Subject: Sightseeing cart with an astronaut driver

Dear design office,

We make hire vehicles for parks and sell them through dealers, who also repair them. Families want a ride that is an attraction in itself. Please design an electric sightseeing cart with an astronaut in front who seems to drive, while the rider really steers. He needs lit eyes, sound and a screen for the rider. We expect to sell 400 a year.

It carries 180 kg: two people in line, or an adult with a child of up to 25 kg in front. Top speed is 7 km/h. Steering thrown to its stop at that speed must not tip it, even on a 5° cross-fall. It must climb 12% ramps for a minute at a time and hold there. With the power dead, the foot brake must stop it from top speed within 1.5 m. A broken wire in the stop circuit must stop it too. One charge has to last six hours of driving.

Gates are 800 mm wide, and our vans take 2.0 m of length and 1.9 m of height. The floor may be 210 mm high at most, for older guests. Keep it under 160 kg empty, so that two staff can push it up a ramp.

It lives outdoors, is hosed down, and gets nudged by other carts in the queue. People will sit on the mudguards; 650 N there must do no damage.

Our dealers stock 3.00-4 tyres and 48 V chargers, and the park permits are for 800 W motors, so please keep to those. Our rental unit (176 × 84 × 32 mm, 12 V) must stay dry and receive satellites. A battery, a tyre or worn running gear must be changed with hand tools and a jack, with the bodywork left on.

Build cost should stay under €2,800, with the tooling spread over the first two years.

Kind regards,
Head of product

The designer's answer:

**1. Loads.** I estimate 120 kg empty and calculate with 320 kg laden, which leaves 20 kg in reserve. A 12% ramp pulls back with 320 × 9.81 × 0.119 = 374 N, and rolling takes about 63 N (2%). That makes 437 N, or 57 N m at a tyre radius of 130 mm. As feet on the floor carry part of the weight, the saddle is planned for 1,500 N and the child's pad for 270 N, doubled over bumps. I add a 400 N pull at the grips and a 1,000 N nudge on a bumper.

**2. Four wheels, riders in line.** Two adults side by side need about 900 mm, and the gate has 800. A three-wheeler would be cheaper, but it tips too early. With about 65% of the weight on a 560 mm rear track and the centre of gravity near 640 mm, it goes at 0.65 × 280 / 640 = 0.28 g, or 0.20 g on the cross-fall. Tracks of 520 mm in front and 560 mm behind give 270 / 640 = 0.42 g, or 0.33 g on the cross-fall. Full lock at 7 km/h, on an estimated radius of 1.55 m, asks for 1.94² / 1.55 = 2.4 m/s², or 0.25 g. As a second guard, a switch watches a vane on the steering arm. Once the column is 15 to 25° from straight, the controller allows only 5 km/h.

**3. Steering through the astronaut.** Motorised steering or moving arms would cost money and add faults. The figure is therefore a fixed hollow shell, and the column passes through its sole and out of its back at a 24° rake.
- The column is one solid S355 bar. A tube would be lighter, but it needs a joint at the steering arm, and a failed joint there loses the steering.
- 400 N acts 630 mm above the upper bearing: 252 N m, or 95 MPa at 30 mm diameter.
- The kingpins stand 10 mm ahead of the wheel axis, so the wheels centre themselves. The steering arm stops on the head tube's cheeks at ±45°.

**4. Drive, and three ways to stop.** One bought transaxle carries motor, 20:1 gearing, differential, spring brake and drum brakes. Two hub motors would need a second controller and separate holding brakes.
- The motor gives 1.9 × 20 × 0.88 = 33 N m rated at the axle and 100 N m at peak. The ramp's 57 N m is thus a short overload.
- The 6 N m spring brake holds 120 N m through the gearing; the ramp needs 374 N × 0.13 m = 49 N m.
- The pedal pulls both rear drums by cable, without power.
- Key switch, fuse and stop button lie in series. Any break opens the main contactor and drops the spring brake.
- The pack holds 48 V × 40 Ah = 1,920 Wh and is charged to 90%. Level driving takes 63 N × 1.94 m/s = 122 W at the wheels, or about 220 W from the pack with losses and electronics. That gives nearly eight hours.

**5. Low floor, battery under the saddle.** The pack's smallest side is 170 mm, so it cannot lie under a 210 mm floor. It stands on the floor pan in a bay of square tube, which also carries the seat. The main rails are 30 × 40 × 2 box tube with their tops at 170 mm; pan, panel and mat bring the floor to 178 mm. If both rails alone carried the doubled payload between the axles, at the saddle's middle 818 mm behind the front one, they would see 3,530 N × 818 × 282 / 1,100 = 740 N m, or 126 MPa on 5,890 mm³ of S355.

Tyres alone give a seated rider little cushioning, so the transaxle hangs on a swing arm with 32 mm of wheel travel. Each damper ends at 700 + 18.8 × 150 = 3,520 N. At full bump it acts on a lever of 99 mm against the wheel's 182 mm, which gives 1,915 N at the wheel, nearly twice its static load. The front axle is rigid, which saves cost.

**6. Large skins for 800 carts.** The cost aim decides here. Injection tools for a roof over 1.1 m long would not be paid back in two years, and hand lamination takes hours for every piece.
- Cowl, rear body and roof are vacuum-formed from 3 mm ASA. This asks for draft and soft corners.
- The figure is rotomoulded in HDPE with a 4.5 mm wall, which gives a closed hollow body from a two-part mould.
- Sheet this thin will not carry a sitting person alone, so a rubber pad on a steel stay bears under each wing and wheel arch.
- Screw holes of 8 mm for M5 allow for the scatter of the weldment.

**7. Wheels from one die.** All four rims start as the same A356 gravity casting, 1,600 a year. The front ones are turned for two 6202 bearings and the rear ones broached for a key. A loose inner flange lets dealers change a 3.00-4 tyre without levers.

**8. Wiring and rental unit.** The figure's leads end in one keyed plug in its sole, mated from below. Motor, brake and cable runs hang slack at the swing arm. The rental unit sits behind the backrest under a plastic cover, and the roof ends ahead of it.

**Making**
- Frame, swing arm, seat and roof frames: sawn or bent tube and laser-cut sheet, welded, then powder-coated.
- Column, spindles, bosses, sockets and hub: turned.
- Bumpers: stainless tube and elbows, welded and polished.
- Bought: transaxle, dampers, bearings, tyres, battery, controller, pedal, switches, screen and speakers.

**Assembly**
1. Weld and coat the frame; fit plugs, pads, contactor and electric units.
2. Clamp the transaxle to the swing arm on the bench; hang it and fit the dampers.
3. Fit head bearings, steering arm, knuckles and tie rods to the bare frame.
4. Fit the cowl, then the fitted-out figure; slide the column in from above.
5. Fit rear body, mat, pedal, handlebar, bumpers, roof and wheels.
6. Lower the battery through its hatch and fit the seat.

**Service.** The battery lifts out once seat, hatch lid and battery strap are off. Wheels come off outward. The kingpin bolts draw out downward and the upper damper bolts inward, so the panels stay on. The upper steering bearing is 55 mm wide. With the column out, it comes up through the figure's sole and out of its back, where the openings are 59 mm wide; the 38 mm that clear the column would keep it in until the figure came off.

**Check against the brief**
- 180 kg, including a 25 kg child: to be tested; the rails are worked out at 126 MPa.
- Two people in line: not shown; the saddle is about 540 mm long, and two adults have to try it on a mock-up.
- Child in front: missed. The handlebar swings over the child's pad, so with a child there only about 26° of the 45° of lock can be used. The bar must be reshaped to clear a 25 kg child at full lock; its reach and width have to be worked out against the adult's reach and the room for hands behind the astronaut.
- 7 km/h: met, at 2,860 rpm and locked in the controller.
- Tipping: to be tested; 0.25 g against 0.33 g, with an estimated centre of gravity.
- 12% ramp: torque is enough; motor heating is to be tested. Holding there is missed when one rear wheel slips, as the spring brake acts through the differential. A spring actuator that drops whenever the spring brake does, with a hand release for pushing, must therefore pull both drum cables as well, and each drum must hold the 49 N m alone; the actuator's force and place have to be worked out, and how hard the cart then stops has to be tested.
- Foot stop in 1.5 m: to be tested; it depends on the linings.
- Broken stop wire: missed when one rear wheel slips, as the spring brake acts through the differential here too; the actuator is needed for this as well. The series circuit itself works.
- Six hours: to be tested; nearly eight estimated on the level.
- Width 690 mm at the roof and under 740 mm over the front wheels at full lock, length 1,750 mm, height 1,670 mm, floor 178 mm: met, against 800, 2,000, 1,900 and 210 mm.
- Under 160 kg: to be weighed; 120 kg estimated.
- Eyes, sound and screen: met.
- 650 N on a mudguard: to be tested.
- Hosing: screen, lamp and switches are to be tested. The transaxle is bought with motor and spring brake sealed to IP65, at a higher price; at IP54 it would have to be washed without a jet.
- Outdoors: open; the leather seat covers must become vinyl, and the figure's HDPE needs a UV-stabilised grade.
- Nudges: to be tested; a full-speed hit may bend the bumper's mounting strip, whose thickness must first be worked out for that hit's 600 J.
- Tyres and 800 W: met, with 3.00-4 tyres and an 800 W motor.
- Chargers: the pack is 48 V; whether the dealers' chargers suit lithium and can end at 90% is still to be asked.
- Rental unit: it fits under its cover of 196 × 248 × 46 mm; dryness and reception are to be tested.
- Service with the bodywork on: met for battery, tyres, dampers, kingpins and the upper steering bearing. For tie rods, lower steering bearing, swing arm bushes and drum brakes, the way out has yet to be worked out.
- €2,800: not costed; parts, labour and tooling over 800 carts must be added up before release. The fixed figure, formed skins, single rim die and bought transaxle serve it.

Trade-offs:
- The tyres run 70 mm outside the kingpins, so kerbs kick at the grips. This stays open: the kick has to be worked out, and a steering damper added if it can wrench the bar from the hands.
- The cowl comes off only after column and figure, which I accept.

The model that follows has neither the reshaped handlebar nor the brake actuator yet. Both hold up its release, because riders could be hurt.

design.py (build123d, millimetres) builds the pieces and their assembly, and ends with product, the parts list, where each made piece names the folder of its shop programs. Its other words: bodies: what moves as one, the first standing still; joins: how the copies of a body hold; joints: a tree, each at 0 in the pose drawn; stops: copies that meet at the end of a range; loops: pins that close a linkage; couples: gears, screws, belts and cables; rolls: how it runs on the floor; springs: their two ends; cables: drawn only; order: each copy with the way it comes from, and how far; show: about six seconds of the product at work; along: threaded on before the wire is fixed; carries: the load of its use; yearly: how many are made in a year; spec: the ratings, loads, sizes and flows of such a product; drives: what moves each axis; tools: tool points with their payload; unit: two parts of one bought reducer or screw. Part 1 of 5:

FILE: design.py
"""Park sightseeing cart with an astronaut on its cowl. y runs rearward from the front axle."""
import math
from functools import cache

from build123d import *


def sind(angle):
    return math.sin(math.radians(angle))


def cosd(angle):
    return math.cos(math.radians(angle))


def tand(angle):
    return math.tan(math.radians(angle))


X, Y, Z = Vector(1, 0, 0), Vector(0, 1, 0), Vector(0, 0, 1)
HERE, FLIP = Location(), Rot(0, 180, 0)
UP, DOWN = (Align.CENTER, Align.CENTER, Align.MIN), (Align.CENTER, Align.CENTER, Align.MAX)
SIDES = (1, -1)  # the rider's left, then right
LEAD, TIGHT = 0.5, 0.02  # lead-in chamfer; interference of a bearing seat, N7
M4_HOLE, M6_HOLE, M8_HOLE, M10_HOLE, PIN_HOLE, CLOSE_HOLE = 4.5, 6.6, 9, 10.3, 8.2, 8.5  # clearance holes; the last two locate on M8
RIVET_NUTS, TEE_NUT_HOLE = {3: (5, 12), 4: (6, 14), 8: (11, 20)}, 7.5  # thread: hole, length, for walls up to 5 mm
CLINCH_NUTS = {4: (5.4, 7.9, 2), 6: (8.75, 11, 4)}  # thread: hole, outside, height

# ---- Wheels
WHEELBASE, FRONT_TRACK, REAR_TRACK = 1100, 520, 560
TYRE_R, TYRE_W, TREAD_BLOCKS = 130, 85, 30  # 3.00-4
SHOULDER_GROOVE, WALL_RIB_R = (122, 35), 98  # radius and side of the groove that parts the shoulder blocks; a rib round each wall
BEAD_R, FLANGE_R, RIM_W, RIM_FLANGE = 51, 61, 54, 4  # 4 inch rim
BARREL_R, HUB_R, HUB_IN, HUB_OUT, HUB_FACE = 45, 23, -25, 18, 12
SPOKES, SPOKE_W, SPOKE_Z = 8, 7, (6, 24)
RIM_SCREW_R, RIM_THREAD, RIM_DRILL = 42.5, 14.5, 19  # for the loose inner flange
VALVE_AT, VALVE_Z, VALVE_SLOT = 22.5, -16, 10  # angle, height, width of its slot
CAP_GROOVE = (18.2, 13, 15)  # radius, from, to
AXLE_D, KEY_W, KEY_TOP = 20, 6, 12.8  # DIN 6885 key 6 x 6
BEARINGS = {6001: (12, 28, 8), 6004: (20, 42, 12), 6005: (25, 47, 12), 6006: (30, 55, 13), 6201: (12, 32, 10), 6202: (15, 35, 11)}

# ---- Frame
RAIL, SQUARE, TUBE_WALL, THIN_WALL, TUBE_R, SLEEVE_D = (30, 40), (30, 30), 2, 1.5, 3, 12
FRAME_TOP, PAN = 170, 2
RAIL_X, RAIL_Z, NOSE_Y = 105, FRAME_TOP - 20, -214
CROSS_Y, REAR_BEAM_Y, BEAM_X = (-130, 300, 640), 870, 286
PAN_TOP = FRAME_TOP + PAN
FLOOR_TOP = PAN_TOP + 3
BAY_X, BAY_Z, BAY_Y = 150, 445, (612, 1110)  # top rails of the battery bay, and their cross tubes
POST_BEAM, POST_Y, POST_BEAM_Z, HANGER_LEAN = (40, 40), 1150, 330, 28
TAIL_X, TAIL_Z, TAIL_Y = 186, 195, 1300
STAY = Vector(0, POST_Y - 20 - REAR_BEAM_Y - 15, POST_BEAM_Z - RAIL_Z)  # from the back of the rear beam to the post beam
SIDE_RAIL = [(256, 255), (222, 495), (296, 590), (296, 955)]
SIDE_RAIL_SIZE, SIDE_RAIL_Z, SIDE_RAIL_R = (20, 40), 136, 60
SIDE_RAIL_SKEW = math.degrees(math.atan2(SIDE_RAIL[0][0] - SIDE_RAIL[1][0], SIDE_RAIL[1][1] - SIDE_RAIL[0][1]))
STUB = SIDE_RAIL[0][0] - ((CROSS_Y[1] - SIDE_RAIL[0][1]) * sind(SIDE_RAIL_SKEW) + 10) / cosd(SIDE_RAIL_SKEW) - RAIL_X - 15
FLOOR_PAN = [(0, 285), (232, 285), (204, 500), (204, 540), (280, 620), (280, 885), (RAIL_X - 16, 885), (RAIL_X - 16, 1026), (0, 1026)]
COWL_SCREWS = [(s * 160, y) for y in (345, 465) for s in SIDES]
BODY_SCREWS = [(s * x, y) for x, y in ((55, 519), (235, 594), (250, 825)) for s in SIDES]
END_CAP, WEEP_D, WEEP_AT = 2, 6, 24  # the cross members' ends are capped, and drilled to drain
STEP_X = (192, 274)  # rails under the footboard's edges

# ---- Steering
RAKE, LOCK = 24, 45
COLUMN = Plane((0, 25, 250), x_dir=X, z_dir=(0, sind(RAKE), cosd(RAKE)))  # origin under the steering arm
HEAD_TUBE_D, HEAD_BORE, HEAD_RELIEF, HEAD_LAND, HEAD_FROM, HEAD_TO = 65, 41, 50, 8, 10, 120
CIRCLIP, CIRCLIP_GROOVE = (40.7, 1.75), (49.5, 1.85)  # DIN 472, 47 x 1.75: bore and thickness; diameter and width
LOWER_BEARING, UPPER_BEARING = 16, HEAD_TO - BEARINGS[6006][2]  # their undersides
BALL_D, BALL_PLAY = 7, 0.1  # of the upper one
COLUMN_D, JOURNAL_D, SHAFT_D, SEAT_PLAY, SOLE_AT, HUB_AT, COLUMN_END = 32, BEARINGS[6006][0], BEARINGS[6005][0], 0.02, 140, 576, 568
SHOULDER_AT, BLEND_R, BLENDS_AT = LOWER_BEARING + BEARINGS[6005][2], 10, (135, 532)  # where the turned ends run out into the bar
HUB_D, HUB_W, BAR_D, BAR_RISE = 88, 84, 22, 6
HUB_GAP, HUB_SEAT, HUB_EDGE, HUB_THREAD, HUB_DRILL, GRIP_X, BAR_R = 1, 24, 26, 28, 33, 160, 45
KINGPIN_X, KINGPIN_D, KINGPIN_WALL, KINGPIN_PLAY, TRAIL = 190, 16, 2.5, 0.06, 10  # the kingpins stand ahead of the wheels' axis, so the steering centres itself
BOSS_SIZE, BOSS_Z, BUSH = (30, 40), (114, 226), (20, 16, 28, 2)  # bush: outside, length, flange, flange thickness
YOKE_Z, YOKE_T, YOKE_R, YOKE_W, YOKE_REACH = (BOSS_Z[0] - BUSH[3] - 0.5, BOSS_Z[1] + BUSH[3]), 8, 10, 60, 31
AXLE_BEAM_X, AXLE_BEAM_Y = KINGPIN_X - YOKE_REACH - YOKE_T, -44
ARM_T, LEVER_T, KNUCKLE_ARM, KNUCKLE_W, KNUCKLE_Z, SHAFT_FLATS = 6, 8, 97, 26, 214, 19
BALL_Z = KNUCKLE_Z + LEVER_T + 9
PITMAN_BALL, PITMAN_W, ROD_END = (17, 79), 40, 43
VANE_R, VANE_W, TURN_GAP, TURN_BRACKET = 35, 16, 2, (51, 24, 3)  # the turn switch loses the vane between 15 and 25 degrees from straight; bracket: reach, height, thickness
TIE_ROD, TIE_D, TIE_THREAD = 118, 10, 28
SHAFT_THREAD, KNUCKLE_THREAD, RUN_OUT, SPINDLE_D, SPINDLE_PILOT = 12, 12, 2.5, 20, (8, 4)
THICK_WASHER, WHEEL_WASHER = (30, 13, 6), (31, 21, 12.5, 3.5)  # DIN 7349; outside, step, bore, thickness
FIGURE_BOLTS = [(s * x, y) for x, y in ((55, -16), (50, 131), (78, -4), (78, 72)) for s in SIDES]
PLATE_TOP, PLUG_AT, PLUG_D, PLUG_SCREWS = 388, (63, 34), 24, [(0, s * 20) for s in SIDES]
HARNESS_HOLE, PEDAL_HOLE, CLIP_BORE, CLIP_RISE = (55, 585), (-184, 700), 18, 11.5

# ---- Rear axle and electrics
PIVOT_Y, ARM_NOSE, BUMP, PIVOT_SLEEVE = 915, 22, 10, (25, 20, 32)
AXLE_BOSS, CLAMP_HOLE, CLAMP_SIZE, CLAMP_T, CLAMP_GAP = 44, 42, (108, 40), 4, 1
ARM_END = WHEELBASE - AXLE_BOSS / 2 - ARM_T
DAMPER_Y, DAMPER_Z, STROKE = 1030, (185, 395), 18.8
COUNTER, MOTOR = (48, 36), (86, 65)  # behind and above the axle
FIRST_STAGE, FINAL_STAGE = 5, 4
TOP_SPEED = 7  # km/h: 0.25 g on full lock, where the laden cart tips at 0.42 g
DRUM_D, DRUM_X, DRUM_WALL, SHOE_PLAY = 90, (218, 243), 4, 0.3  # a drum brake stands inside each rear wheel
BACKPLATE_X, BRAKE_CAM, BRAKE_LEVER, BRAKE_CABLE_X, SHEATH_STOP = (212, 216), (-30, 20), 45, 208, -100  # cam and stop: ahead of and above the axle
WIRE_D, SHEATH_D, WIRE_HOLE = 2, 5, 3  # the two Bowden cables
CONTACTOR, CONTACTOR_AT, CONTACTOR_EARS = (56, 40, 56), (-36, 580), [(s * 36, 0) for s in SIDES]
CONTACTOR_SOCKETS = {"in": (12, 42, 7), "out": (-12, 42, 7), "stop": (21, 18, 4.5), "key": (7, 18, 4.5), "enable": (-7, 18, 4.5), "brake": (-21, 18, 4.5)}  # x, z, radius
BATTERY, BATTERY_Y, BATTERY_PLAY, BRIDGE_W, BRIDGE_HOLE, BRIDGE_GAP = (170, 300, 230), 840, 2.2, 50, 171, 7
BATTERY_STOP, STOP_Y = (140, 20), 810
BATTERY_SOCKETS = {"plus": (-42, 715), "minus": (-55, 755), "charge": (-68, 715), "return": (55, 755)}
MODULES = {"Controller": (100, 42, -1, 250), "Control unit": (70, 42, 1, 320), "Converter": (50, 26, 1, 205)}  # width, depth, side, z
MODULE_LONG, MODULE_EARS, MODULE_RAIL = 140, [(0, s * 77) for s in SIDES], (30, 250, 3)
SOCKET_ROWS, SOCKET_PITCH = (11, 28), 26
HATCH, HATCH_Y = (184, 380, 45), 843  # under the saddle; the bridge and the battery come out through it
LID, LID_SCREWS, LID_GAP, LID_LEAD = (204, 400), (178, 368), 2, 1005

# ---- Bumpers, mat and switch panel
BUMPER_D, BUMPER_HALF, ELBOW_R, BUMPER_DROP = 75, 215, 50, 25
STRIP = (420, 56, 4)
BUMPER_AHEAD = STRIP[1] - 20 + math.sqrt((BUMPER_D / 2) ** 2 - BUMPER_DROP**2)
HOOP_D, HOOP_X, HOOP_H, HOOP_R = 18, 162, 80, 40
MAT = [(0, 266), (150, 266), (232, 274), (243, 290), (211, 500), (217, 535), (284, 612), (289, 680), (289, 892), (221, 905), (221, 565), (203, 518), (148, 518), (130, 536), (0, 536)]
MAT_T, GROOVE_W, GROOVE_DEPTH = 3, 4, 1
SWITCH_PANEL, SWITCH_SCREWS = (148, 122), (135, 109)
FITTINGS = {"Key switch": (19, [(-46, 34)]), "Charge socket": (22, [(-44, 0)]), "Fuse holder": (16, [(-14, 34)]),  # thread; places
            "Horn button": (16, [(0, -34)]), "Panel switch": (16, [(-40, -34), (40, -34)])}
BREAKER_AT, BREAKER_D, BREAKER_FLANGE, BREAKER_SCREWS = (34, 18), 36, 58, (46, 46)
RING_NUTS = {16: (19, 1), 19: (22, 1), 22: (26, 1), 24: (28, 1.5), 12: (17, 1)}  # thread: flats, pitch
PLATE_RIVETS, RIVET_D = [(s * 28, 0) for s in SIDES], 3
PEDAL_AT, PEDAL_HINGE, PEDAL_RISE, PEDAL_TRAVEL, TREADLE = (-250, 715), 16, 15, 12, (54, 134, 6)
PEDAL_SCREWS, PEDAL_LEAD, PEDAL_SPRING = [(0, -25), (0, 30)], (0, -42), (-60, 3, 37)  # the spring's y, foot and top
PEDAL_ARM, PEDAL_WAY, PEDAL_WIRES = (75, 16, 5), 28, (7, -7)  # the arm under the hinge, its hole in the floor, the x of its two wires
CABLE_STOP, CABLE_STOP_Y = (28, 56, 4), CROSS_Y[2] - 15

# ---- Seat and roof frame
SEAT_D, SEAT_WALL, SEAT_X, SEAT_R, FOOT_Z, FOOT_T = 25, 3, 114, 50, 484, 6
SEAT_FRONT, SEAT_BOLT_X, FOOT_BOLT_X = 556, 55, 86
FOOT_SIZE, SEAT_BOSS_D, SEAT_WASHER = (2 * SEAT_X + 10, 40), 22, (21, 8.4, 4)  # the washer is DIN 7349
FOOT_SLOT, TAB_SLOT = (20, 11), (14, 10)  # along the cart and across it, for the scatter of two weldments
SEAT_Z = FOOT_Z + FOOT_T + SEAT_D / 2
BACK_LEAN, BACK_H = 8, 416
BACK = Plane((0, 1188, SEAT_Z), x_dir=X, z_dir=(0, -cosd(BACK_LEAN), sind(BACK_LEAN)))
PAD_D, PAD_WALL, PAD_X, PAD_FRONT = 22, 2.5, 88, 362
BOARD, VINYL, HEM = 9, 1, 16
PIPING_D, CROSS_SEAM_Y = 2.5, 8
CUSHIONS = {  # the right half of the top's outline from front to rear, with the height there; blend; screws
    "Saddle": ([(0, -224, 94), (50, -224, 94), (90, -220, 94), (98, -165, 100), (116, -40, 113), (136, 130, 120), (134, 222, 118), (118, 254, 114), (56, 256, 114), (0, 256, 114)], 36, (150, 340)),
    "Pad": ([(0, -92, 38), (55, -92, 38), (97, -88, 38), (98, -40, 38), (98, 50, 38), (97, 88, 38), (60, 90, 38), (0, 90, 38)], 18, (110, 90)),
    "Backrest": ([(0, -84, 46), (65, -84, 46), (97, -83, 46), (97, -45, 46), (97, 30, 46), (92, 80, 46), (45, 82, 46), (0, 82, 46)], 22, (130, 100))}
SADDLE_SKIRT = [(x, y, 28) for x, y in ((0, -268), (70, -268), (120, -262), (124, -200), (132, -40), (145, 130), (143, 235), (127, 270), (60, 272), (0, 272))]
SADDLE_Y, PAD_Y, BACKREST_AT = 818, 448, 318
COVER, COVER_WALL, COVER_AT, COVER_SCREWS = (196, 248, 46), 2.1, 232, (130, 272)
BACK_PLATE_AT, UNIT_AT, UNIT_SCREWS, UNIT_LEAD = 245, 178, (160, 60), 122
REST_X, REST_PIVOT, REST_RISE, REST_LENGTH, REST_TAIL, REST_LIFT, REST_T = 276, (1176, 784), 24, 308, 25, 102.4, 3
WING, WING_AT, BELT_LUG_Y = (70, 20), 204, 1128
STRUT_X, STRUT_T, STRUT_R, STRUT_LEAN, STRUT_KNEE = 262, 8, 12, 30, 247  # the armrest posts; the knee is measured up the seat's back
REST_SLEEVE, REST_STOP, STOP_REACH = (20, 10.2, 40), (16, 36), 60
POST_D, POST_X, POST_R, POST_FOOT = 32, 228, 160, 20
SOCKET_Z, SOCKET_FLOOR, DRAIN_D = (286, 364), 6, 4
POST = [(POST_Y, SOCKET_Z[0] + SOCKET_FLOOR), (POST_Y, 520), (1442, 908), (1098, 1596), (700, 1593), (380, 1565)]
CROSSBAR_D, CROSSBAR_Z, ROOF_BOSS_Y = 25, 1192, (450, 900)
ROOF_BOSS, ROOF_BOSS_LEAN = (12, 40.5), 3  # from and to, over the post's axis
BOSS_D, BOSS_LONG, SOCKET_D, SOCKET_BORE = 18, 24, 50, 32.5
SEAL = 2.6  # a sealing washer as squeezed

# ---- Skins. Each is a stack of rings, from its rim up; a ring lists the right half of its control
# polygon from front to rear. A fourth number is the reach of the blend at that corner.
PANEL_WALL = 3
FIGURE_WALL = 4.5
SEAM_Y = 500  # cowl and rear body meet here
F = FLOOR_TOP
COWL = [
    [(0, -190, 235, 18), (95, -188, 235, 18), (150, -178, 235, 18), (228, -166, 238, 18), (286, -112, 278, 14), (306, -45, 326, 14), (310, 45, 345, 14), (298, 135, 285, 14),
     (274, 205, 195, 14), (268, 250, F, 14), (263, 285, F, 14), (254, 340, F, 14), (234, 470, F, 14), (222, 570, F, 14), (0, 575, F, 14)],
    [(0, -186, 275), (92, -184, 275), (140, -168, 280), (214, -148, 295), (256, -88, 333), (262, -30, 356), (260, 50, 360), (255, 135, 295),
     (240, 205, 200), (232, 248, F), (225, 280, F), (212, 325, F), (190, 430, F), (150, 520, F), (0, 530, F)],
    [(0, -175, 325, 18), (88, -173, 325, 18), (128, -140, 325, 18), (160, -100, 345, 18), (178, -50, 360, 16), (184, 0, 364, 14), (186, 55, 358, 14), (184, 125, 305, 14),
     (176, 190, 215, 12), (160, 228, F, 10), (135, 243, F, 10), (105, 248, F, 10), (70, 250, F, 10), (35, 250, F, 10), (0, 250, F, 10)],
    [(0, -145, 400), (80, -141, 398), (120, -108, 385), (148, -70, 385), (162, -25, 392), (167, 15, 394), (168, 55, 394), (166, 110, 380),
     (158, 165, 350), (140, 205, 335), (115, 222, 335), (88, 230, 335), (58, 233, 335), (30, 234, 335), (0, 234, 335)],
    [(0, -86, 474), (60, -82, 470), (108, -60, 452), (133, -30, 440), (143, 5, 436), (146, 35, 434), (146, 60, 434), (140, 95, 434),
     (126, 125, 436), (108, 145, 438), (85, 160, 440), (62, 167, 440), (40, 170, 440), (20, 171, 440), (0, 171, 440)],
]
COWL_CROWN = (45, 476)  # y, z of the dome that the figure's opening takes away
COWL_EDGE = [(-200, 192), (-168, 195), (-135, 218), (-95, 265), (-45, 297), (25, 310), (85, 293), (145, 245), (200, 190), (245, 163), (290, 158), (SEAM_Y, 158)]
BOX_TOP, PLINTH_TOP = 470, 484
BOX_FRONT, BOX_LEAN = 546, 16  # y of the seat box's foot; how far its front wall leans back
REAR_BODY = [
    [(0, 430, F, 14), (70, 430, F, 14), (130, 430, F, 14), (150, 430, F, 14), (190, 430, F, 14), (226, 435, F, 14), (226, 520, F, 14), (304, 595, F, 14), (307, 680, F, 14), (308, 850, F, 14),
     (310, 915, F, 14), (312, 942, F, 14), (316, 968, 290, 20), (318, 1055, 358, 28), (315, 1160, 352, 28), (301, 1238, 288, 24), (200, 1274, 280, 20), (0, 1278, 280, 20)],
    [*((x, BOX_FRONT, F, 8) for x in (0, 70, 128, 140)), (155, 530, F, 8), (200, 530, F, 8), (208, 575, F, 8), (208, 620, F, 8), (208, 700, F, 8), (208, 850, F, 8),
     (208, 915, F, 8), (212, 938, F, 10), (220, 972, 325, 30), (226, 1050, 410, 30), (226, 1150, 408, 30), (205, 1212, 368, 30), (130, 1230, 370, 30), (0, 1232, 370, 30)],
    [(x, y, BOX_TOP, 17) for x, y in (*((x, BOX_FRONT + BOX_LEAN) for x in (0, 70, 128, 140)), (153, 555), (184, 555), (188, 590), (188, 630), (188, 700), (187, 850),
                                      (186, 910), (185, 950), (185, 990), (184, 1040), (184, 1110), (178, 1152), (110, 1156), (0, 1158))],
    *([(x - step * (x > 100), y + step * ((y < 650) - (y > 1050)), z, 10) for x, y in
       ((0, 622), (30, 622), (60, 622), (80, 622), (116, 622), (132, 624), (134, 660), (134, 690), (134, 730), (134, 850),
        (134, 910), (134, 950), (134, 985), (134, 1015), (134, 1045), (130, 1086), (75, 1088), (0, 1088))] for step, z in ((0, BOX_TOP), (18, PLINTH_TOP))),
]
REAR_EDGE = [(SEAM_Y, 158), (925, 158), (943, 168), (958, 210), (988, 258), (1040, 296), (1105, 308), (1165, 292), (1210, 262), (1245, 252), (1310, 252)]
ROOF = [
    [(0, 22, 1498), (110, 32, 1500), (232, 125, 1522), (316, 310, 1556), (352, 540, 1584), (336, 780, 1604), (296, 990, 1610), (272, 1108, 1606), (150, 1130, 1608), (0, 1136, 1608)],
    [(0, 85, 1545), (100, 93, 1546), (198, 170, 1564), (268, 330, 1596), (296, 540, 1622), (286, 770, 1638), (258, 965, 1638), (232, 1062, 1632), (130, 1086, 1632), (0, 1090, 1632)],
    [(0, 220, 1590), (75, 225, 1590), (135, 272, 1598), (170, 385, 1620), (182, 530, 1640), (178, 750, 1652), (168, 910, 1651), (150, 990, 1647), (85, 1010, 1646), (0, 1012, 1646)],
    [(0, 270, 1608), (60, 274, 1608), (110, 310, 1615), (140, 410, 1636), (150, 545, 1655), (146, 750, 1664), (138, 890, 1662), (122, 955, 1658), (70, 972, 1657), (0, 974, 1657)],
    [(0, 480, 1660), (30, 482, 1660), (58, 500, 1662), (72, 550, 1666), (76, 640, 1670), (75, 750, 1670), (70, 820, 1670), (60, 855, 1669), (35, 865, 1669), (0, 866, 1669)],
]
ROOF_CROWN = (730, 1671)
ROOF_EDGE = [(-30, 1452), (180, 1497), (400, 1538), (640, 1569), (865, 1585), (1050, 1590), (1170, 1590)]

# ---- Figure
FIGURE_BASE, PARTING_Y = 390, 50
TORSO = [  # z, half width, front y, back y
    (FIGURE_BASE, 142, -77, 163), (440, 142, -77, 163), (480, 142, -78, 164), (488, 142, -78, 164), (491, 138, -74, 161), (500, 140, -77, 165), (545, 147, -88, 180), (610, 154, -97, 198),
    (690, 154, -98, 208), (750, 152, -88, 204), (792, 138, -68, 188)]
COLLAR = [(806, 114), (811, 126), (821, 124), (826, 104), (845, 80)]  # z, radius
ARM = [  # from shoulder to knuckles: the inner and the outer edge of the limb, and its half thickness
    ((95, 25, 760), (95, 95, 780), 20), ((143, 16, 755), (143, 108, 783), 42), ((158, 12, 725), (160, 108, 725), 48), ((159, 6, 705), (164, 88, 645), 48),
    ((156, -2, 697), (166, 45, 582), 47), ((148, -13, 694), (158, -14, 580), 44), ((132, -32, 695), (137, -50, 618), 37), ((116, -47, 706), (116, -64, 642), 28),
    ((111, -51, 716), (106, -71, 640), 34), ((102, -57, 720), (96, -76, 648), 33), ((97, -61, 717), (90, -76, 660), 26), ((86, -68, 732), (76, -82, 660), 36),
    ((61, -70, 727), (55, -80, 668), 31), ((52, -60, 710), (50, -66, 682), 14)]
HELMET, HELMET_R = (0, 60, 912), 150
FACE_Y = -68  # the flat behind the visor
EAR_X, EAR_RING = 160, (104, 94)
BRACE = [(90, -56, 480, -1), (86, -63, 505, 3), (76, -82, 566, 3), (74, -87, 620, 3), (78, -87, 675, 3), (88, -78, 725, 3), (104, -50, 772, 3), (114, -8, 796, 3), (128, 40, 796, 3), (128, 85, 796, 3),
         (110, 135, 790, 3), (96, 170, 750, 3), (80, 190, 690, 3), (74, 184, 625, 3), (76, 172, 565, 3), (86, 146, 505, 3), (90, 138, 480, -1)]  # x, y, z, height over the suit
CHEST_Y, CHEST_Z, WINDOW_Z = -104, 705, 605
PACK_LEAN = 11
SCREEN = Plane((0, 210, 942), x_dir=(-1, 0, 0), z_dir=(0, cosd(PACK_LEAN), sind(PACK_LEAN)))
PACK = (236, 192, 934)  # width, height, z; drawn forward to the mould's parting
BEZEL = (12, 1.5)  # how far it stands out of the pack, and in from its sides
CROSS_STRAP = [(x, -90, 566, 2.1) for x in (-78, -40, 0, 40, 78)]
SHOULDER_SEAM = [(173, 6, 698, -1), (168, 11, 728, 2.6), (163, 21, 758, 3.5), (157, 44, 782, 3.5), (152, 72, 790, 2.6), (152, 100, 776, -1.5)]
GLOVE_PATCH = [(100, -84, 712, -1), (97, -91, 704, 2.5), (92, -97, 692, 3), (87, -100, 680, 2.5), (84, -99, 671, -1)]
CREST, CREST_Y, CREST_R = (163, 50), (24, 176), 7  # the band over the helmet: radius and half angle; front and back; edge
FIN_X = 62
FIN = [(1012, 32, 2, 150), (1055, 20, 10, 118), (1074, 13, 14, 82), (1086, 11, 16, 56), (1087, 3, 28, 40), (1087, 1.5, 31, 37)]  # z, half width, front y, back y
VISOR = (112, 849, 978, 829, 1005)  # half width; z of the lower and upper corners, and of the lower and upper middle
VISOR_R, VISOR_T, TAPE_T = HELMET_R + 1.5, 2, 2  # it lies on the helmet and not flush in it
SPEAKER_D, EAR_SCREW_R, LAMP_D, WINDOW, WINDOW_Y = 68, 42, 24, (52, 32, 5), -97
SCREEN_WINDOW, SCREEN_SCREWS = (168, 116, 6), (182, 134)
COLUMN_SLOT, SLOT_Z = (BEARINGS[6006][1] + 4, 200, 15), 629  # width, length, corner; the upper bearing comes out through it
EYE_BOARD, EYE_LEAD = (130, 30), (32, -32)
VISOR_BOSS, VISOR_BOSS_R, VISOR_BOSS_AT = (8, 2.8, 10.5), 56, (90, 202, 338)  # diameter, pilot hole, its depth
EYE_SCREWS, VISOR_SCREWS = [(s * 20, 0) for s in SIDES], [(VISOR_BOSS_R * cosd(a), VISOR_BOSS_R * sind(a)) for a in VISOR_BOSS_AT]
NOTCH = (210, 618, 419)  # for the child's pad: width, rear y, floor z
WALL_TILT = math.degrees(math.atan2(BOX_LEAN, BOX_TOP - F))
FRONT_WALL = Plane((0, BOX_FRONT, F), x_dir=X, z_dir=(0, -cosd(WALL_TILT), sind(WALL_TILT)))
SWITCHES = FRONT_WALL.location * Pos(-46, 119)
BREAKER, RATING = SWITCHES * Pos(BREAKER_AT), SWITCHES * Pos(114, -33)
COWL_PINS = [(0, -104, 446), (155, 30, 414), (-155, 30, 414), (50, -190, 212), (-50, -190, 212)]

# ---- What carries cowl and rear body
TAIL_PINS = [(s * (TAIL_X + 6), 1268, 266) for s in SIDES]
BRACKET_W, BRACKET_T, BRACKET_GAP, BRACKET_THREAD, PANEL_HOLE = 30, 3, 1.2, 5, 8  # the panel's hole allows for the weldment's scatter
BRACKET_TIP, BRACKET_TAB, LONG_FOOT, SHORT_FOOT = 8, 11, 72, 40
WING_SPOT, ARCH_SPOT = (248, 20, 352), (268, 1082, 378)  # a pad bears under each wing and each wheel arch
STAY_PAD, STAY_PLATE, PAD_SQUEEZE = (60, 8, 3), (64, 3), 1  # diameter, height, crown; diameter, thickness
ARCH_STAY_Z = (312, SOCKET_Z[1] - 6)  # its root on the post socket
DECK_STRIP, DECK_STRIP_AT = (16, 320, BOX_TOP - PANEL_WALL - BAY_Z - 15 + PAD_SQUEEZE), (BAY_X + 3, 955)


# ---- Sculpted surfaces
def between(a, b, t):
    return tuple(u + (v - u) * t for u, v in zip(a[:3], b[:3]))


def on_spline(polygon, u, closed, slope=False):
    """The point at u of the cubic B-spline of a control polygon, or its slope there."""
    i = math.floor(u) if closed else max(min(math.floor(u), len(polygon) - 2), 0)
    padded = polygon if closed else [*polygon, between(polygon[-2], polygon[-1], 2), between(polygon[1], polygon[0], 2)]
    t, s = u - i, 1 + i - u
    weights = (-3 * s * s, 9 * t * t - 12 * t, 12 * s - 9 * s * s, 3 * t * t) if slope else (s**3, 3 * t**3 - 6 * t * t + 4, 3 * s**3 - 6 * s * s + 4, t**3)
    points = [padded[(i + j) % len(padded)] for j in (-1, 0, 1, 2)]
    return tuple(sum(w * p[k] for w, p in zip(weights, points)) / 6 for k in range(3))


def faired(polygon, steps, closed, slope=False):
    return [on_spline(polygon, k / steps, closed, slope) for k in range(steps * len(polygon) if closed else steps * (len(polygon) - 1) + 1)]


def thinned(points, slack):
    """The fewest of the points that keep the path within slack."""
    a, b = points[0], points[-1]
    way = (b - a).normalized() if (b - a).length > 1e-6 else Vector()
    far, k = max((((p - a) - way * (p - a).dot(way)).length, k) for k, p in enumerate(points))
    return [a, b] if far < slack else thinned(points[:k + 1], slack)[:-1] + thinned(points[k:], slack)


def whole(half):
    return [*half, *((-x, *rest) for x, *rest in half[-2:0:-1])]


def caged(rings):
    """Rings with a further one on each side of every blended corner."""
    cage = []
    for k, ring in enumerate(rings):
        if len(ring[0]) == 3:
            cage.append(ring)
        else:
            below, above = ([between(p, q, min(p[3] / math.dist(p[:3], q[:3]), 0.42)) for p, q in zip(ring, rings[k + way])] for way in (-1, 1))
            cage += [below, ring, above]
    return cage


def sections(rings, inset=0.0, steps=(4, 4)):
    """The faired sections of a stack of rings, set in from the surface by inset."""
    def net(round_slope, up_slope):
        columns = zip(*(faired(ring, steps[0], True, round_slope) for ring in caged(rings)))
        return zip(*(faired(column, steps[1], False, up_slope) for column in columns))

    return [[Vector(p) - Vector(u).cross(Vector(v)).normalized() * inset for p, u, v in zip(*rows)] for rows in zip(net(False, False), net(True, False), net(False, True))]


def nearest(rings, point):
    """The point of that surface next to a given one, and its normal."""
    cage, point = caged(rings), Vector(point)
    _, u, v = min((math.dist(p[:3], tuple(point)), i, j) for j, ring in enumerate(cage) for i, p in enumerate(ring))
    for _ in range(30):
        p, du, dv = (Vector(on_spline([on_spline(ring, u, True, a) for ring in cage], v, False, b)) for a, b in ((False, False), (True, False), (False, True)))
        normal, miss = du.cross(dv), point - p
        u += 0.6 * miss.cross(dv).dot(normal) / normal.dot(normal)
        v += 0.6 * du.cross(miss).dot(normal) / normal.dot(normal)
    return p, normal.normalized()


def poles(p):
    """The poles of the quartic Bezier curve through five evenly timed points."""
    return [p[0], *(sum((q * w for q, w in zip(p, row)), Vector()) / 36 for row in ((-39, 144, -108, 48, -9), (26, -128, 240, -128, 26), (-9, 48, -108, 144, -39))), p[4]]


def lofted(rings, inset=0.0):
    """The solid through those sections, with flat ends. One patch to each cell of the cage: flats stay flat beside tight blends."""
    rows = [row + row[:1] for row in sections(rings, inset)]
    for k in (0, -1):
        a, b, c = (Vector(rings[k][i * len(rings[k]) // 3][:3]) for i in range(3))
        normal = (b - a).cross(c - a).normalized()
        rows[k] = [p - normal * (p - rows[k][0]).dot(normal) for p in rows[k]]
    spans = [[poles(row[i:i + 5]) for row in rows] for i in range(0, len(rows[0]) - 1, 4)]
    faces = [Face.make_bezier_surface([poles(column) for column in zip(*span[j:j + 5])]) for span in spans for j in range(0, len(rows) - 1, 4)]
    faces += [Face(Wire([Edge.make_bezier(*span[k]) for span in spans])) for k in (0, -1)]
    return Solid(Shell(faces))


def domed(halves, foot, crown, flare=0.06):
    """A panel's rings with a drafted skirt down to the height foot, closed by a level crown at (y, z)."""
    rings = [whole(half) for half in halves]
    rim, skirt = rings[0], []
    for before, p, after in zip(rim[-1:] + rim, rim, rim[1:] + rim[:1]):
        out = Vector(after[1] - before[1], before[0] - after[0]).normalized() * flare * (p[2] - foot)
        skirt.append((p[0] + out.X, p[1] + out.Y, foot))
    return [skirt, *rings, *([(p[0] * f, crown[0] + (p[1] - crown[0]) * f, crown[1]) for p in rings[-1]] for f in (0.7, 0.5))]


def under(edge):
    """All that lies below a panel's edge, seen from the side."""
    points = [Vector(p) for p in faired([(*p, 0) for p in edge], 4, False)]
    with BuildPart() as scrap:
        with BuildSketch(Plane.YZ):
            with BuildLine():
                for k in range(0, len(points) - 1, 4):
                    Bezier(*poles(points[k:k + 5]))
                Polyline(edge[-1], (edge[-1][0], 0), (edge[0][0], 0), edge[0])
            make_face()
        extrude(amount=400, both=True)
    return scrap.part


COWL_RINGS = domed(COWL, 135, COWL_CROWN)
REAR_RINGS = domed(REAR_BODY, 135, (855, PLINTH_TOP))
ROOF_RINGS = domed(ROOF, 1425, ROOF_CROWN, flare=0.3)


def torso_rings():
    rings = [whole([(0, front, z), (0.5 * w, front, z), (0.9 * w, 0.72 * front + 0.28 * PARTING_Y, z), (w, PARTING_Y - 35, z), (w, PARTING_Y + 35, z),
                    (0.85 * w, 0.75 * back + 0.25 * PARTING_Y, z), (0.45 * w, back, z), (0, back, z)]) for z, w, front, back in TORSO]
    sole = [[(x * f, PARTING_Y + (y - PARTING_Y) * f, z) for x, y, z in rings[0]] for f in (0.5, 0.7)]
    collar = [[(r * sind(k * 360 / 14), HELMET[1] - r * cosd(k * 360 / 14), z) for k in range(14)] for z, r in COLLAR]
    return [*sole, [(*p, 18) for p in rings[0]], *rings[1:], *collar]


def arm_rings():
    middles = [Vector(between(a, b, 0.5)) for a, b, _ in ARM]
    rings = []
    for k, (inner, _, thick) in enumerate(ARM):
        along = middles[min(k + 1, len(ARM) - 1)] - middles[max(k - 1, 0)]
        u = Vector(inner) - middles[k]
        v = along.cross(u).normalized() * thick
        rings.append([tuple(middles[k] + (u * cosd(a) + v * sind(a)) * 1.1) for a in range(-90, 270, 45)])
    return rings


def blended(body, limb, radius):
    both = body.fuse(limb)
    return both.fillet(radius, new_edges(body, limb, combined=both))


def helmet_form(inset):
    with BuildPart() as helmet:
        with BuildSketch(Plane(HELMET, x_dir=(1, 0, 0), z_dir=(0, sind(20), cosd(20)))) as half:
            Circle(HELMET_R - inset)
            Polygon(*((s * x, r * t) for s, t, way in ((1, -1, 1), (1, 1, -1), (-1, 1, 1), (-1, -1, -1)) for x, r in ((100, 88 - inset), (EAR_X - inset, 73 - 0.8 * inset))[::way]), align=None)
            fillet([v for v in half.vertices() if abs(v.X) > EAR_X - 10], 12 - inset)
            fillet([v for v in half.vertices() if 100 < abs(v.X) < 135], 10 + inset)
            split(bisect_by=Plane.XZ, keep=Keep.BOTTOM)
        revolve(axis=Axis(HELMET, (1, 0, 0)))
    return helmet.part.solid()


def band_rings(rings, course, section):
    """A band that lies half sunk in a surface; section is (across, below its top)."""
    spots = [nearest(rings, p[:3]) for p in course]
    wanted = []
    for k, (p, normal) in enumerate(spots):
        across = (spots[min(k + 1, len(spots) - 1)][0] - spots[max(k - 1, 0)][0]).cross(normal).normalized()
        wanted.append([p + across * u + normal * (course[k][3] - v) for u, v in whole(section)])
    cage = wanted
    for _ in range(8):
        cage = [cage[0], *([w * 1.5 - (a + b) / 4 for a, w, b in zip(*rows)] for rows in zip(cage, wanted[1:], cage[2:])), cage[-1]]
    return [[tuple(p) for p in ring] for ring in cage]


def harness_form(inset):
    """Braces, cross strap, shoulder seams and glove patches, raised from the suit."""
    flat, bead = [(0, 0), (13, 0), (21, 13), (0, 26)], [(0, -2.5), (15, 5), (15, 22), (0, 30)]
    brace, seam = lofted(band_rings(torso_rings(), BRACE, flat), inset), lofted(band_rings(arm_rings(), SHOULDER_SEAM, bead), inset)
    patch = lofted(band_rings(arm_rings(), GLOVE_PATCH, [(0, 0), (12, 0), (16, 12), (0, 26)]), inset)
    return [[brace, brace.mirror(Plane.YZ)], [seam, seam.mirror(Plane.YZ), patch, patch.mirror(Plane.YZ), lofted(band_rings(torso_rings(), CROSS_STRAP, flat), inset)]]


def pack_form(inset, back=0):
    """The box behind the helmet; a smaller one, set back, is the screen's bezel."""
    with BuildPart() as pack:
        with BuildSketch(Plane((0, HELMET[1] - 20 + inset + back, PACK[2]), X, Y)):
            Rectangle(PACK[0] - 2 * inset, PACK[1] - 2 * inset)
        extrude(amount=220)
        split(bisect_by=SCREEN.offset(back - BEZEL[0] - inset), keep=Keep.BOTTOM)
        fillet(pack.edges(), 20 - inset)
    return pack.part


def crest_form(inset):
    """The raised band that arches over the helmet, ends in a step above each ear and runs back into the pack."""
    (r, half), (front, back) = CREST, CREST_Y
    with BuildPart() as crest:
        with BuildSketch(Plane((0, back - inset, HELMET[2] + inset / sind(half)), X, -Y)):
            Polygon((0, 0), *((s * r * tand(half), r) for s in SIDES), align=None)
        extrude(amount=back - front - 2 * inset)
        with Locations(HELMET):
            Sphere(r - inset, rotation=(0, 90, 0), mode=Mode.INTERSECT)
        fillet(crest.edges(), CREST_R - inset)
    return crest.part.solid()


@cache
def figure_form(inset=0.0):
    """The astronaut's outside; with an inset, the room in it."""
    arm = lofted(arm_rings(), inset)
    suit = blended(blended(lofted(torso_rings(), inset), arm, 3 + inset), arm.mirror(Plane.YZ), 3 + inset)
    with BuildPart() as hood:
        with Locations(Pos(HELMET) * Pos(0, 4, 22)):
            Sphere(HELMET_R - 14 - inset, rotation=(0, 90, 0))
    crown = blended(blended(hood.part.solid(), crest_form(inset), 2 + inset), lofted(fin_rings(), inset), 2 + inset)
    with BuildPart() as head:
        add([helmet_form(inset), crown, pack_form(inset) + pack_form(inset + BEZEL[1], BEZEL[0] + BEZEL[1])])
        with Locations(Plane.XZ.offset(-FACE_Y - inset) * Pos(0, HELMET[2])):
            Cylinder(84, 30, align=UP, mode=Mode.SUBTRACT)
    with BuildPart() as badge:
        with Locations(Plane.XZ.offset(-CHEST_Y - inset) * Pos(0, CHEST_Z)):
            Cone(70 - 0.4 * inset, 38 - 0.4 * inset, 32, align=DOWN)
    with BuildPart() as figure:
        add(blended(suit, head.part.solid(), 1.5 + inset), clean=False)
        for feature in (*harness_form(inset), badge.part):
            add(feature, clean=False)
    return figure.part


def fin_rings():
    return [[(FIN_X + w * sind(a), (front + back) / 2 - (back - front) / 2 * cosd(a), z) for a in range(0, 360, 45)] for z, w, front, back in FIN]


# ---- Plain features
def at(origin, z=Z, x=None):
    """A place, by its origin and the way of its axis."""
    return Plane(origin, x_dir=x, z_dir=z).location


def spread(place, points, z=0):
    return [place * Pos(*point, z) for point in points]


def grid(wide, high, x=0, y=0):
    return [(x + i * wide / 2, y + j * high / 2) for j in (-1, 1) for i in SIDES]


def turned(*profile):
    """A profile of (radius, z), turned about z; a third number chamfers that corner."""
    points = []
    for before, p, after in zip(profile[-1:] + profile, profile, profile[1:] + profile[:1]):
        points += [between(p[:2], q[:2], p[2] / math.dist(p[:2], q[:2])) for q in (before, after)] if len(p) == 3 else [p]
    with BuildPart() as part:
        with BuildSketch(Plane.XZ):
            Polygon(*points, align=None)
        revolve(axis=Axis.Z)
    return part.part


def ring(outside, bore, length, start=0):
    return turned((bore / 2, start), (outside / 2, start), (outside / 2, start + length), (bore / 2, start + length))


def plate(wide, high, thick, radius=3, holes=()):
    """A flat plate on z = 0; holes are (diameter, places)."""
    with BuildPart() as part:
        with BuildSketch():
            RectangleRounded(wide, high, radius)
            for d, places in holes:
                with Locations(*places):
                    Circle(d / 2, mode=Mode.SUBTRACT)
        extrude(amount=thick)
    return part.part


def k_factor(thick, radius):
    return 0.38 if radius <= thick else 0.43


def allowance(angle, thick, radius=None):
    """The length of a bend in the flat; its inside radius is one thickness unless given."""
    radius = radius or thick
    return math.radians(abs(angle)) * (radius + k_factor(thick, radius) * thick)


def folded(blank, thick, folds, radius=None):
    """A blank bent along y at each (x, angle), outermost first; x = 0 stays flat."""
    part, radius = Solid.extrude(blank.face(), Z * thick), radius or thick
    for x, angle in folds:
        way, length = math.copysign(1, x), allowance(angle, thick, radius)
        near, far = (Plane((x + k * way * length / 2, 0, 0), z_dir=X * way) for k in (-1, 1))
        hinge = Axis(near.origin + Z * (thick + radius if angle > 0 else -radius), Y * -math.copysign(1, way * angle))
        flat = part.split(near, Keep.BOTTOM)
        with BuildPart() as bent:
            add(flat)
            revolve(flat.faces().sort_by(Axis((0, 0, 0), X * way))[-1], hinge, abs(angle))
            add(part.split(far, Keep.TOP).translate(X * -way * length).rotate(hinge, abs(angle)))
        part = bent.part.solid()
    return bent.part


def bent_tube(points, radius, d, wall, holes=()):
    """A tube bent through corner points; holes are (diameter, place, depth)."""
    with BuildPart() as part:
        with BuildLine() as path:
            FilletPolyline(*points, radius=radius)
        with BuildSketch(Plane(points[0], z_dir=Vector(points[1]) - Vector(points[0]))):
            Circle(d / 2)
            Circle(d / 2 - wall, mode=Mode.SUBTRACT)
        sweep(path=path.wire())
        for bore, place, depth in holes:
            with Locations(place):
                Cylinder(bore / 2, depth, mode=Mode.SUBTRACT)
    return part.part


# ---- Frame but for the side rails
COPE_PLAY, SOCKET_COPE, WING_COPE = 0.1, 17.5, 9.8  # a coped tube is sawn so far from the axis of the round that it meets
REAR_BEAM, OUTRIGGER, FRONT_OUTRIGGER = 2 * (BEAM_X - END_CAP), BEAM_X - END_CAP - RAIL_X - 15, STUB - END_CAP / cosd(SIDE_RAIL_SKEW)
BOX_TUBES = {  # section, length, mitre of the far end, cross holes (diameter, along the tube)
    "Main rail": (RAIL, REAR_BEAM_Y - 15 - NOSE_Y + 20, 0, []),
    "Cross tube": (RAIL, 2 * RAIL_X - 30, 0, []),
    "Rear beam": (RAIL, REAR_BEAM, 0, [(WEEP_D, z) for z in (WEEP_AT, REAR_BEAM - WEEP_AT)]),
    "Outrigger": (RAIL, OUTRIGGER, 0, [(WEEP_D, OUTRIGGER - WEEP_AT)]),
    "Front outrigger": (RAIL, FRONT_OUTRIGGER, -SIDE_RAIL_SKEW, [(WEEP_D, FRONT_OUTRIGGER - WEEP_AT)]),
    "Step rail": (SIDE_RAIL_SIZE, CROSS_Y[2] - CROSS_Y[1] - 30, 0, []),
    "Rear step rail": (SIDE_RAIL_SIZE, REAR_BEAM_Y - CROSS_Y[2] - 30, 0, []),
    "Axle beam": (RAIL, 2 * AXLE_BEAM_X, 0, []),
    "Nose tube": ((40, 20), STRIP[0], 0, [(SLEEVE_D, STRIP[0] / 2 + s * x) for x in (HOOP_X, TAIL_X) for s in SIDES]),
    "Upright": (SQUARE, BAY_Z - 15 - PAN_TOP, 0, []),
    "Top rail": (SQUARE, BAY_Y[1] - BAY_Y[0] + 30, 0, []),
    "Brace": (SQUARE, 2 * BAY_X - 30, 0, []),
    "Hanger": (SQUARE, (BAY_Z - 15 - POST_BEAM_Z - 20) / cosd(HANGER_LEAN), HANGER_LEAN, []),
    "Rear stay": (SQUARE, STAY.length, STAY.get_angle(Y), []),
    "Post beam": (POST_BEAM, 2 * (POST_X - SOCKET_COPE), 0, []),
    "Tail hanger": (SQUARE, POST_BEAM_Z - 20 - TAIL_Z - 15, 0, []),
    "Tail tube": (SQUARE, TAIL_Y - POST_Y + 35, 0, [(SLEEVE_D, TAIL_Y - POST_Y + 15)]),
    "Trailing arm": (RAIL[::-1], ARM_END - PIVOT_Y + ARM_NOSE, 0, [(PIVOT_SLEEVE[0], ARM_NOSE)]),
    "Wing": (WING, STRUT_X - (STRUT_KNEE - WING_AT) * tand(STRUT_LEAN) - SEAT_X - WING_COPE, STRUT_LEAN, [])}
FOOT_MITRES = {name: BOX_TUBES[name][2] for name in ("Hanger", "Rear stay")}
COPES = {"Post beam": [(SOCKET_D, z - SOCKET_COPE) for z in (0, 2 * POST_X)], "Wing": [(SEAT_D, -WING_COPE)]}  # the round's diameter, along the tube


@cache
def make_box_tube(name):
    (wide, high), length, mitre, holes = BOX_TUBES[name]
    with BuildPart() as tube:
        with BuildSketch(Plane.XY.offset(-wide)):
            RectangleRounded(wide, high, TUBE_R)
            RectangleRounded(wide - 2 * TUBE_WALL, high - 2 * TUBE_WALL, TUBE_R - TUBE_WALL, mode=Mode.SUBTRACT)
        extrude(amount=length + 2 * wide)
        split(bisect_by=Plane.XY.rotated((0, -FOOT_MITRES.get(name, 0), 0)))
        split(bisect_by=Plane((0, 0, length), z_dir=(-sind(mitre), 0, cosd(mitre))), keep=Keep.BOTTOM)
        for d, z in holes:
            with Locations(at((0, 0, z), Y)):
                Hole(d / 2)
        for d, z in COPES.get(name, ()):
            with Locations(at((0, 0, z), X)):
                Hole(d / 2 + COPE_PLAY)
    return tube.part


def make_side_rail():
    wide, high = SIDE_RAIL_SIZE
    with BuildPart() as rail:
        with BuildLine() as path:
            FilletPolyline(*SIDE_RAIL, radius=SIDE_RAIL_R)
        with BuildSketch(Plane(SIDE_RAIL[0], x_dir=Z, z_dir=Vector(SIDE_RAIL[1]) - Vector(SIDE_RAIL[0]))):
            RectangleRounded(high, wide, TUBE_R)
            RectangleRounded(high - 2 * TUBE_WALL, wide - 2 * TUBE_WALL, TUBE_R - TUBE_WALL, mode=Mode.SUBTRACT)
        sweep(path=path.wire())
    return rail.part


def make_end_cap():
    """Welded all round onto a cross member; the side rail, which runs lower, is welded over it."""
    return plate(*RAIL, END_CAP, TUBE_R)


def make_plug(wide, high, deep=12):
    """Its ribs, 0.5 proud, are drawn as they lie in the tube"""
    with BuildPart() as plug:
        add(plate(wide, high, 3, TUBE_R))
        with Locations((0, 0, -deep)):
            add(plate(wide - 2 * TUBE_WALL, high - 2 * TUBE_WALL, deep, 1.5))
    return plug.part


def make_rail_nose():
    """The round front end of a side rail. Its ribs are drawn as they lie in the tube"""
    wide, high = SIDE_RAIL_SIZE
    with BuildPart() as nose:
        with BuildSketch(Plane.XZ):
            RectangleRounded(high, high - 4, high / 2 - 3)
        extrude(amount=wide / 2, both=True)
        fillet(nose.edges().filter_by(Plane.XZ), TUBE_R)
        split(bisect_by=Plane.XY)
        with Locations((0, 0, -12)):
            add(plate(high - 2 * TUBE_WALL, wide - 2 * TUBE_WALL, 12, 1.5))
    return nose.part


def make_round_plug(d, wall):
    """Its ribs, 0.5 proud, are drawn as they lie in the tube"""
    return turned((0, -14), (d / 2 - wall, -14, 1), (d / 2 - wall, 0), (d / 2, 0), (d / 2, 4, 2), (0, 4))


def make_crush_sleeve(long):
    """Welded through its tube and dressed flush."""
    return ring(SLEEVE_D, SLEEVE_D - 2 * THIN_WALL, long)


PEDAL_NUTS, PEDAL_GLAND = [(PEDAL_AT[0] + x, PEDAL_AT[1] + y) for x, y in PEDAL_SCREWS], (PEDAL_AT[0], PEDAL_AT[1] + PEDAL_LEAD[1])
BRIDGE_NUTS = [(0, BATTERY_Y + s * BRIDGE_HOLE) for s in SIDES]
CONTACTOR_NUTS = [(CONTACTOR_AT[0] + x, CONTACTOR_AT[1] + y) for x, y in CONTACTOR_EARS]
PAN_NUTS = [*COWL_SCREWS, *BODY_SCREWS, *BRIDGE_NUTS, *PEDAL_NUTS]


def make_floor_pan():
    with BuildPart() as pan:
        with BuildSketch() as blank:
            Polygon(*whole(FLOOR_PAN), align=None)
            fillet([v for v in blank.vertices() if abs(v.X) > 1], 5)
            with Locations(*PAN_NUTS):
                Circle(CLINCH_NUTS[6][0] / 2, mode=Mode.SUBTRACT)
            with Locations(HARNESS_HOLE):
                Circle(16, mode=Mode.SUBTRACT)  # the harness
            with Locations(PEDAL_GLAND, PEDAL_HOLE):
                Circle(7, mode=Mode.SUBTRACT)  # the pedal's lead
            with Locations(PEDAL_AT):
                Circle(PEDAL_WAY / 2, mode=Mode.SUBTRACT)
            with Locations(*CONTACTOR_NUTS):
                Circle(CLINCH_NUTS[4][0] / 2, mode=Mode.SUBTRACT)
        extrude(amount=PAN)
    return pan.part


def make_module_rail():
    """Welded across two uprights; each carries one electric unit."""
    return plate(*MODULE_RAIL, 4, [(CLINCH_NUTS[4][0], MODULE_EARS)])


def make_battery_stop():
    return plate(*BATTERY_STOP, 4)

def make_cable_stop():
    """The sheaths of both brake cables bear on it and press it against the right outrigger; its origin lies between their wires."""
    wide, high, thick = CABLE_STOP
    with BuildPart() as stop:
        with BuildSketch():
            with Locations((0, high / 2 - 9)):
                RectangleRounded(wide, high, 4)
            with Locations(*((x, 0) for x in PEDAL_WIRES)):
                Circle(WIRE_HOLE / 2, mode=Mode.SUBTRACT)
        extrude(amount=thick)
    return stop.part


def make_cable_clip():
    """A sleeved steel finger, bent round the cable, which runs along x."""
    with BuildPart() as clip:
        add(plate(10, 20, 2, 2))
        with Locations(at((0, 0, CLIP_RISE), X)):
            add(ring(CLIP_BORE + 3, CLIP_BORE, 8, -4))
    return clip.part


def make_lug():
    """Pairs of these carry both ends of the dampers."""
    with BuildPart() as lug:
        with BuildSketch():
            Circle(16)
            with Locations((27.5, 0)):
                Rectangle(55, 32)
            Circle(M10_HOLE / 2, mode=Mode.SUBTRACT)
        extrude(amount=4)
    return lug.part


def make_pivot_lug():
    reach = PIVOT_Y - REAR_BEAM_Y - 15
    with BuildPart() as lug:
        with BuildSketch() as blank:
            Polygon((-reach, -18), (18, -18), (18, 14), (-reach + 12, 38), (-reach, 38), align=None)
            fillet(blank.vertices().group_by(Axis.X)[-1], 14)
            Circle(M10_HOLE / 2, mode=Mode.SUBTRACT)
        extrude(amount=4)
    return lug.part


def yoke_blank():
    """x runs along the kingpin and y forward, from the end of the axle beam."""
    bend, half = allowance(90, YOKE_T, YOKE_R), YOKE_W / 2
    fold = (YOKE_Z[1] - YOKE_Z[0]) / 2 - YOKE_R + bend / 2
    root, pin = fold + bend / 2 + 2, (fold + bend / 2 + YOKE_REACH - YOKE_R, AXLE_BEAM_Y + TRAIL)
    with BuildSketch() as blank:
        Polygon(*whole([(0, -half), (root, -half), (root, pin[1] - 18), (pin[0] + 18, pin[1] - 18), (pin[0] + 18, pin[1] + 8), (root, half), (0, half)]), align=None)
        fillet([v for v in blank.vertices() if v.Y < pin[1] - 10 or abs(v.X) > pin[0]], 16)
        with Locations(*((s * pin[0], pin[1]) for s in SIDES)):
            Circle(M10_HOLE / 2, mode=Mode.SUBTRACT)
    return blank.sketch, YOKE_T, [(fold, 90), (-fold, 90)], YOKE_R


def make_axle_yoke():
    """It holds the kingpin at both ends."""
    return folded(*yoke_blank())


def make_switch_bracket():
    return plate(HEAD_TUBE_D, *TURN_BRACKET[1:], 2, [(12.2, [(0, 0)])])


def make_cheek():
    """Two hold the head tube and the figure; their rear edges stop the steering arm."""
    stop = (HEAD_TUBE_D / 2 * cosd(LOCK) - PITMAN_W / 2) / sind(LOCK)
    foot, beam_top, top = FRAME_TOP + 2, FRAME_TOP + RAIL[1], PLATE_TOP - 4
    fork = [(AXLE_BEAM_Y + y, z) for y, z in ((-28, beam_top + 20), (-28, foot), (-15, foot), (-15, beam_top), (15.3, beam_top), (15.3, foot), (30, foot))]
    rear = [tuple(COLUMN.from_local_coords((0, y, s)))[1:] for y, s in ((stop, -12), (stop, 14), (14, 26), (14, HEAD_TO))]
    with BuildPart() as cheek:
        with BuildSketch():
            Polygon(*fork, *rear, (rear[-1][0], top), (-30, top), align=None)
            with Locations((0, 335)):
                Circle(20, mode=Mode.SUBTRACT)
        extrude(amount=ARM_T)
    return cheek.part


def make_figure_plate():
    with BuildPart() as top:
        with BuildSketch():
            with Locations((0, 43)):
                RectangleRounded(256, 210, 75)
            with Locations((0, 85)):
                SlotOverall(72, BEARINGS[6006][1] + 4, rotation=90, mode=Mode.SUBTRACT)
            with Locations(*FIGURE_BOLTS):
                Circle(M8_HOLE / 2, mode=Mode.SUBTRACT)
            with Locations(PLUG_AT):
                SlotOverall(58, 35, rotation=90, mode=Mode.SUBTRACT)
        extrude(amount=4)
    return top.part


def make_head_tube():
    """Welded to the cheeks over its middle 50 mm only, so that the seats stay round. A shoulder and a circlip hold the lower bearing both ways."""
    r, long, lower, upper = HEAD_TUBE_D / 2, HEAD_TO - HEAD_FROM, *((BEARINGS[number][1] - TIGHT) / 2 for number in (6005, 6006))
    groove, low, high = (z - HEAD_FROM for z in (LOWER_BEARING, SHOULDER_AT, UPPER_BEARING))
    with BuildPart() as tube:
        add(turned((lower, 0, LEAD), (r, 0), (r, long), (upper, long, LEAD), (upper, high), (HEAD_RELIEF / 2, high), (HEAD_RELIEF / 2, low + HEAD_LAND),
                   (HEAD_BORE / 2, low + HEAD_LAND), (HEAD_BORE / 2, low), (lower, low)))
        with Locations((0, 0, groove)):
            Cylinder(CIRCLIP_GROOVE[0] / 2, CIRCLIP_GROOVE[1], align=DOWN, mode=Mode.SUBTRACT)
    return tube.part


def make_circlip():
    """Drawn without its eyes"""
    with BuildPart() as clip:
        add(ring(CIRCLIP_GROOVE[0], *CIRCLIP))
        with Locations((CIRCLIP[0] / 2, 0)):
            Box(12, 12, 12, mode=Mode.SUBTRACT)
    return clip.part


def make_boss():
    """Tapped M8 through; four carry the seat."""
    return turned((4, 0), (SEAT_BOSS_D / 2, 0), (SEAT_BOSS_D / 2, BOSS_LONG, LEAD), (4, BOSS_LONG))


def make_post_socket():
    """A screw from below draws the post down on its floor; a cross hole drains it."""
    long = SOCKET_Z[1] - SOCKET_Z[0]
    with BuildPart() as socket:
        add(turned((M10_HOLE / 2, 0), (SOCKET_D / 2, 0), (SOCKET_D / 2, long), (SOCKET_BORE / 2, long, 1), (SOCKET_BORE / 2, SOCKET_FLOOR), (M10_HOLE / 2, SOCKET_FLOOR)))
        with Locations(at((0, 0, SOCKET_FLOOR + DRAIN_D / 2 + 0.5), Y)):
            Cylinder(DRAIN_D / 2, SOCKET_D, align=UP, mode=Mode.SUBTRACT)
    return socket.part


# ---- Steering
def blend(r, z, way):
    """Where a turned end of radius r runs out into the column's bar: the arc's start, end and centre."""
    return (r, z), (COLUMN_D / 2, z + way * math.sqrt(BLEND_R**2 - (BLEND_R + r - COLUMN_D / 2) ** 2)), (r + BLEND_R, z)


BLENDS = [blend((JOURNAL_D - SEAT_PLAY) / 2, BLENDS_AT[0], 1), blend(JOURNAL_D / 2, BLENDS_AT[1], -1)]
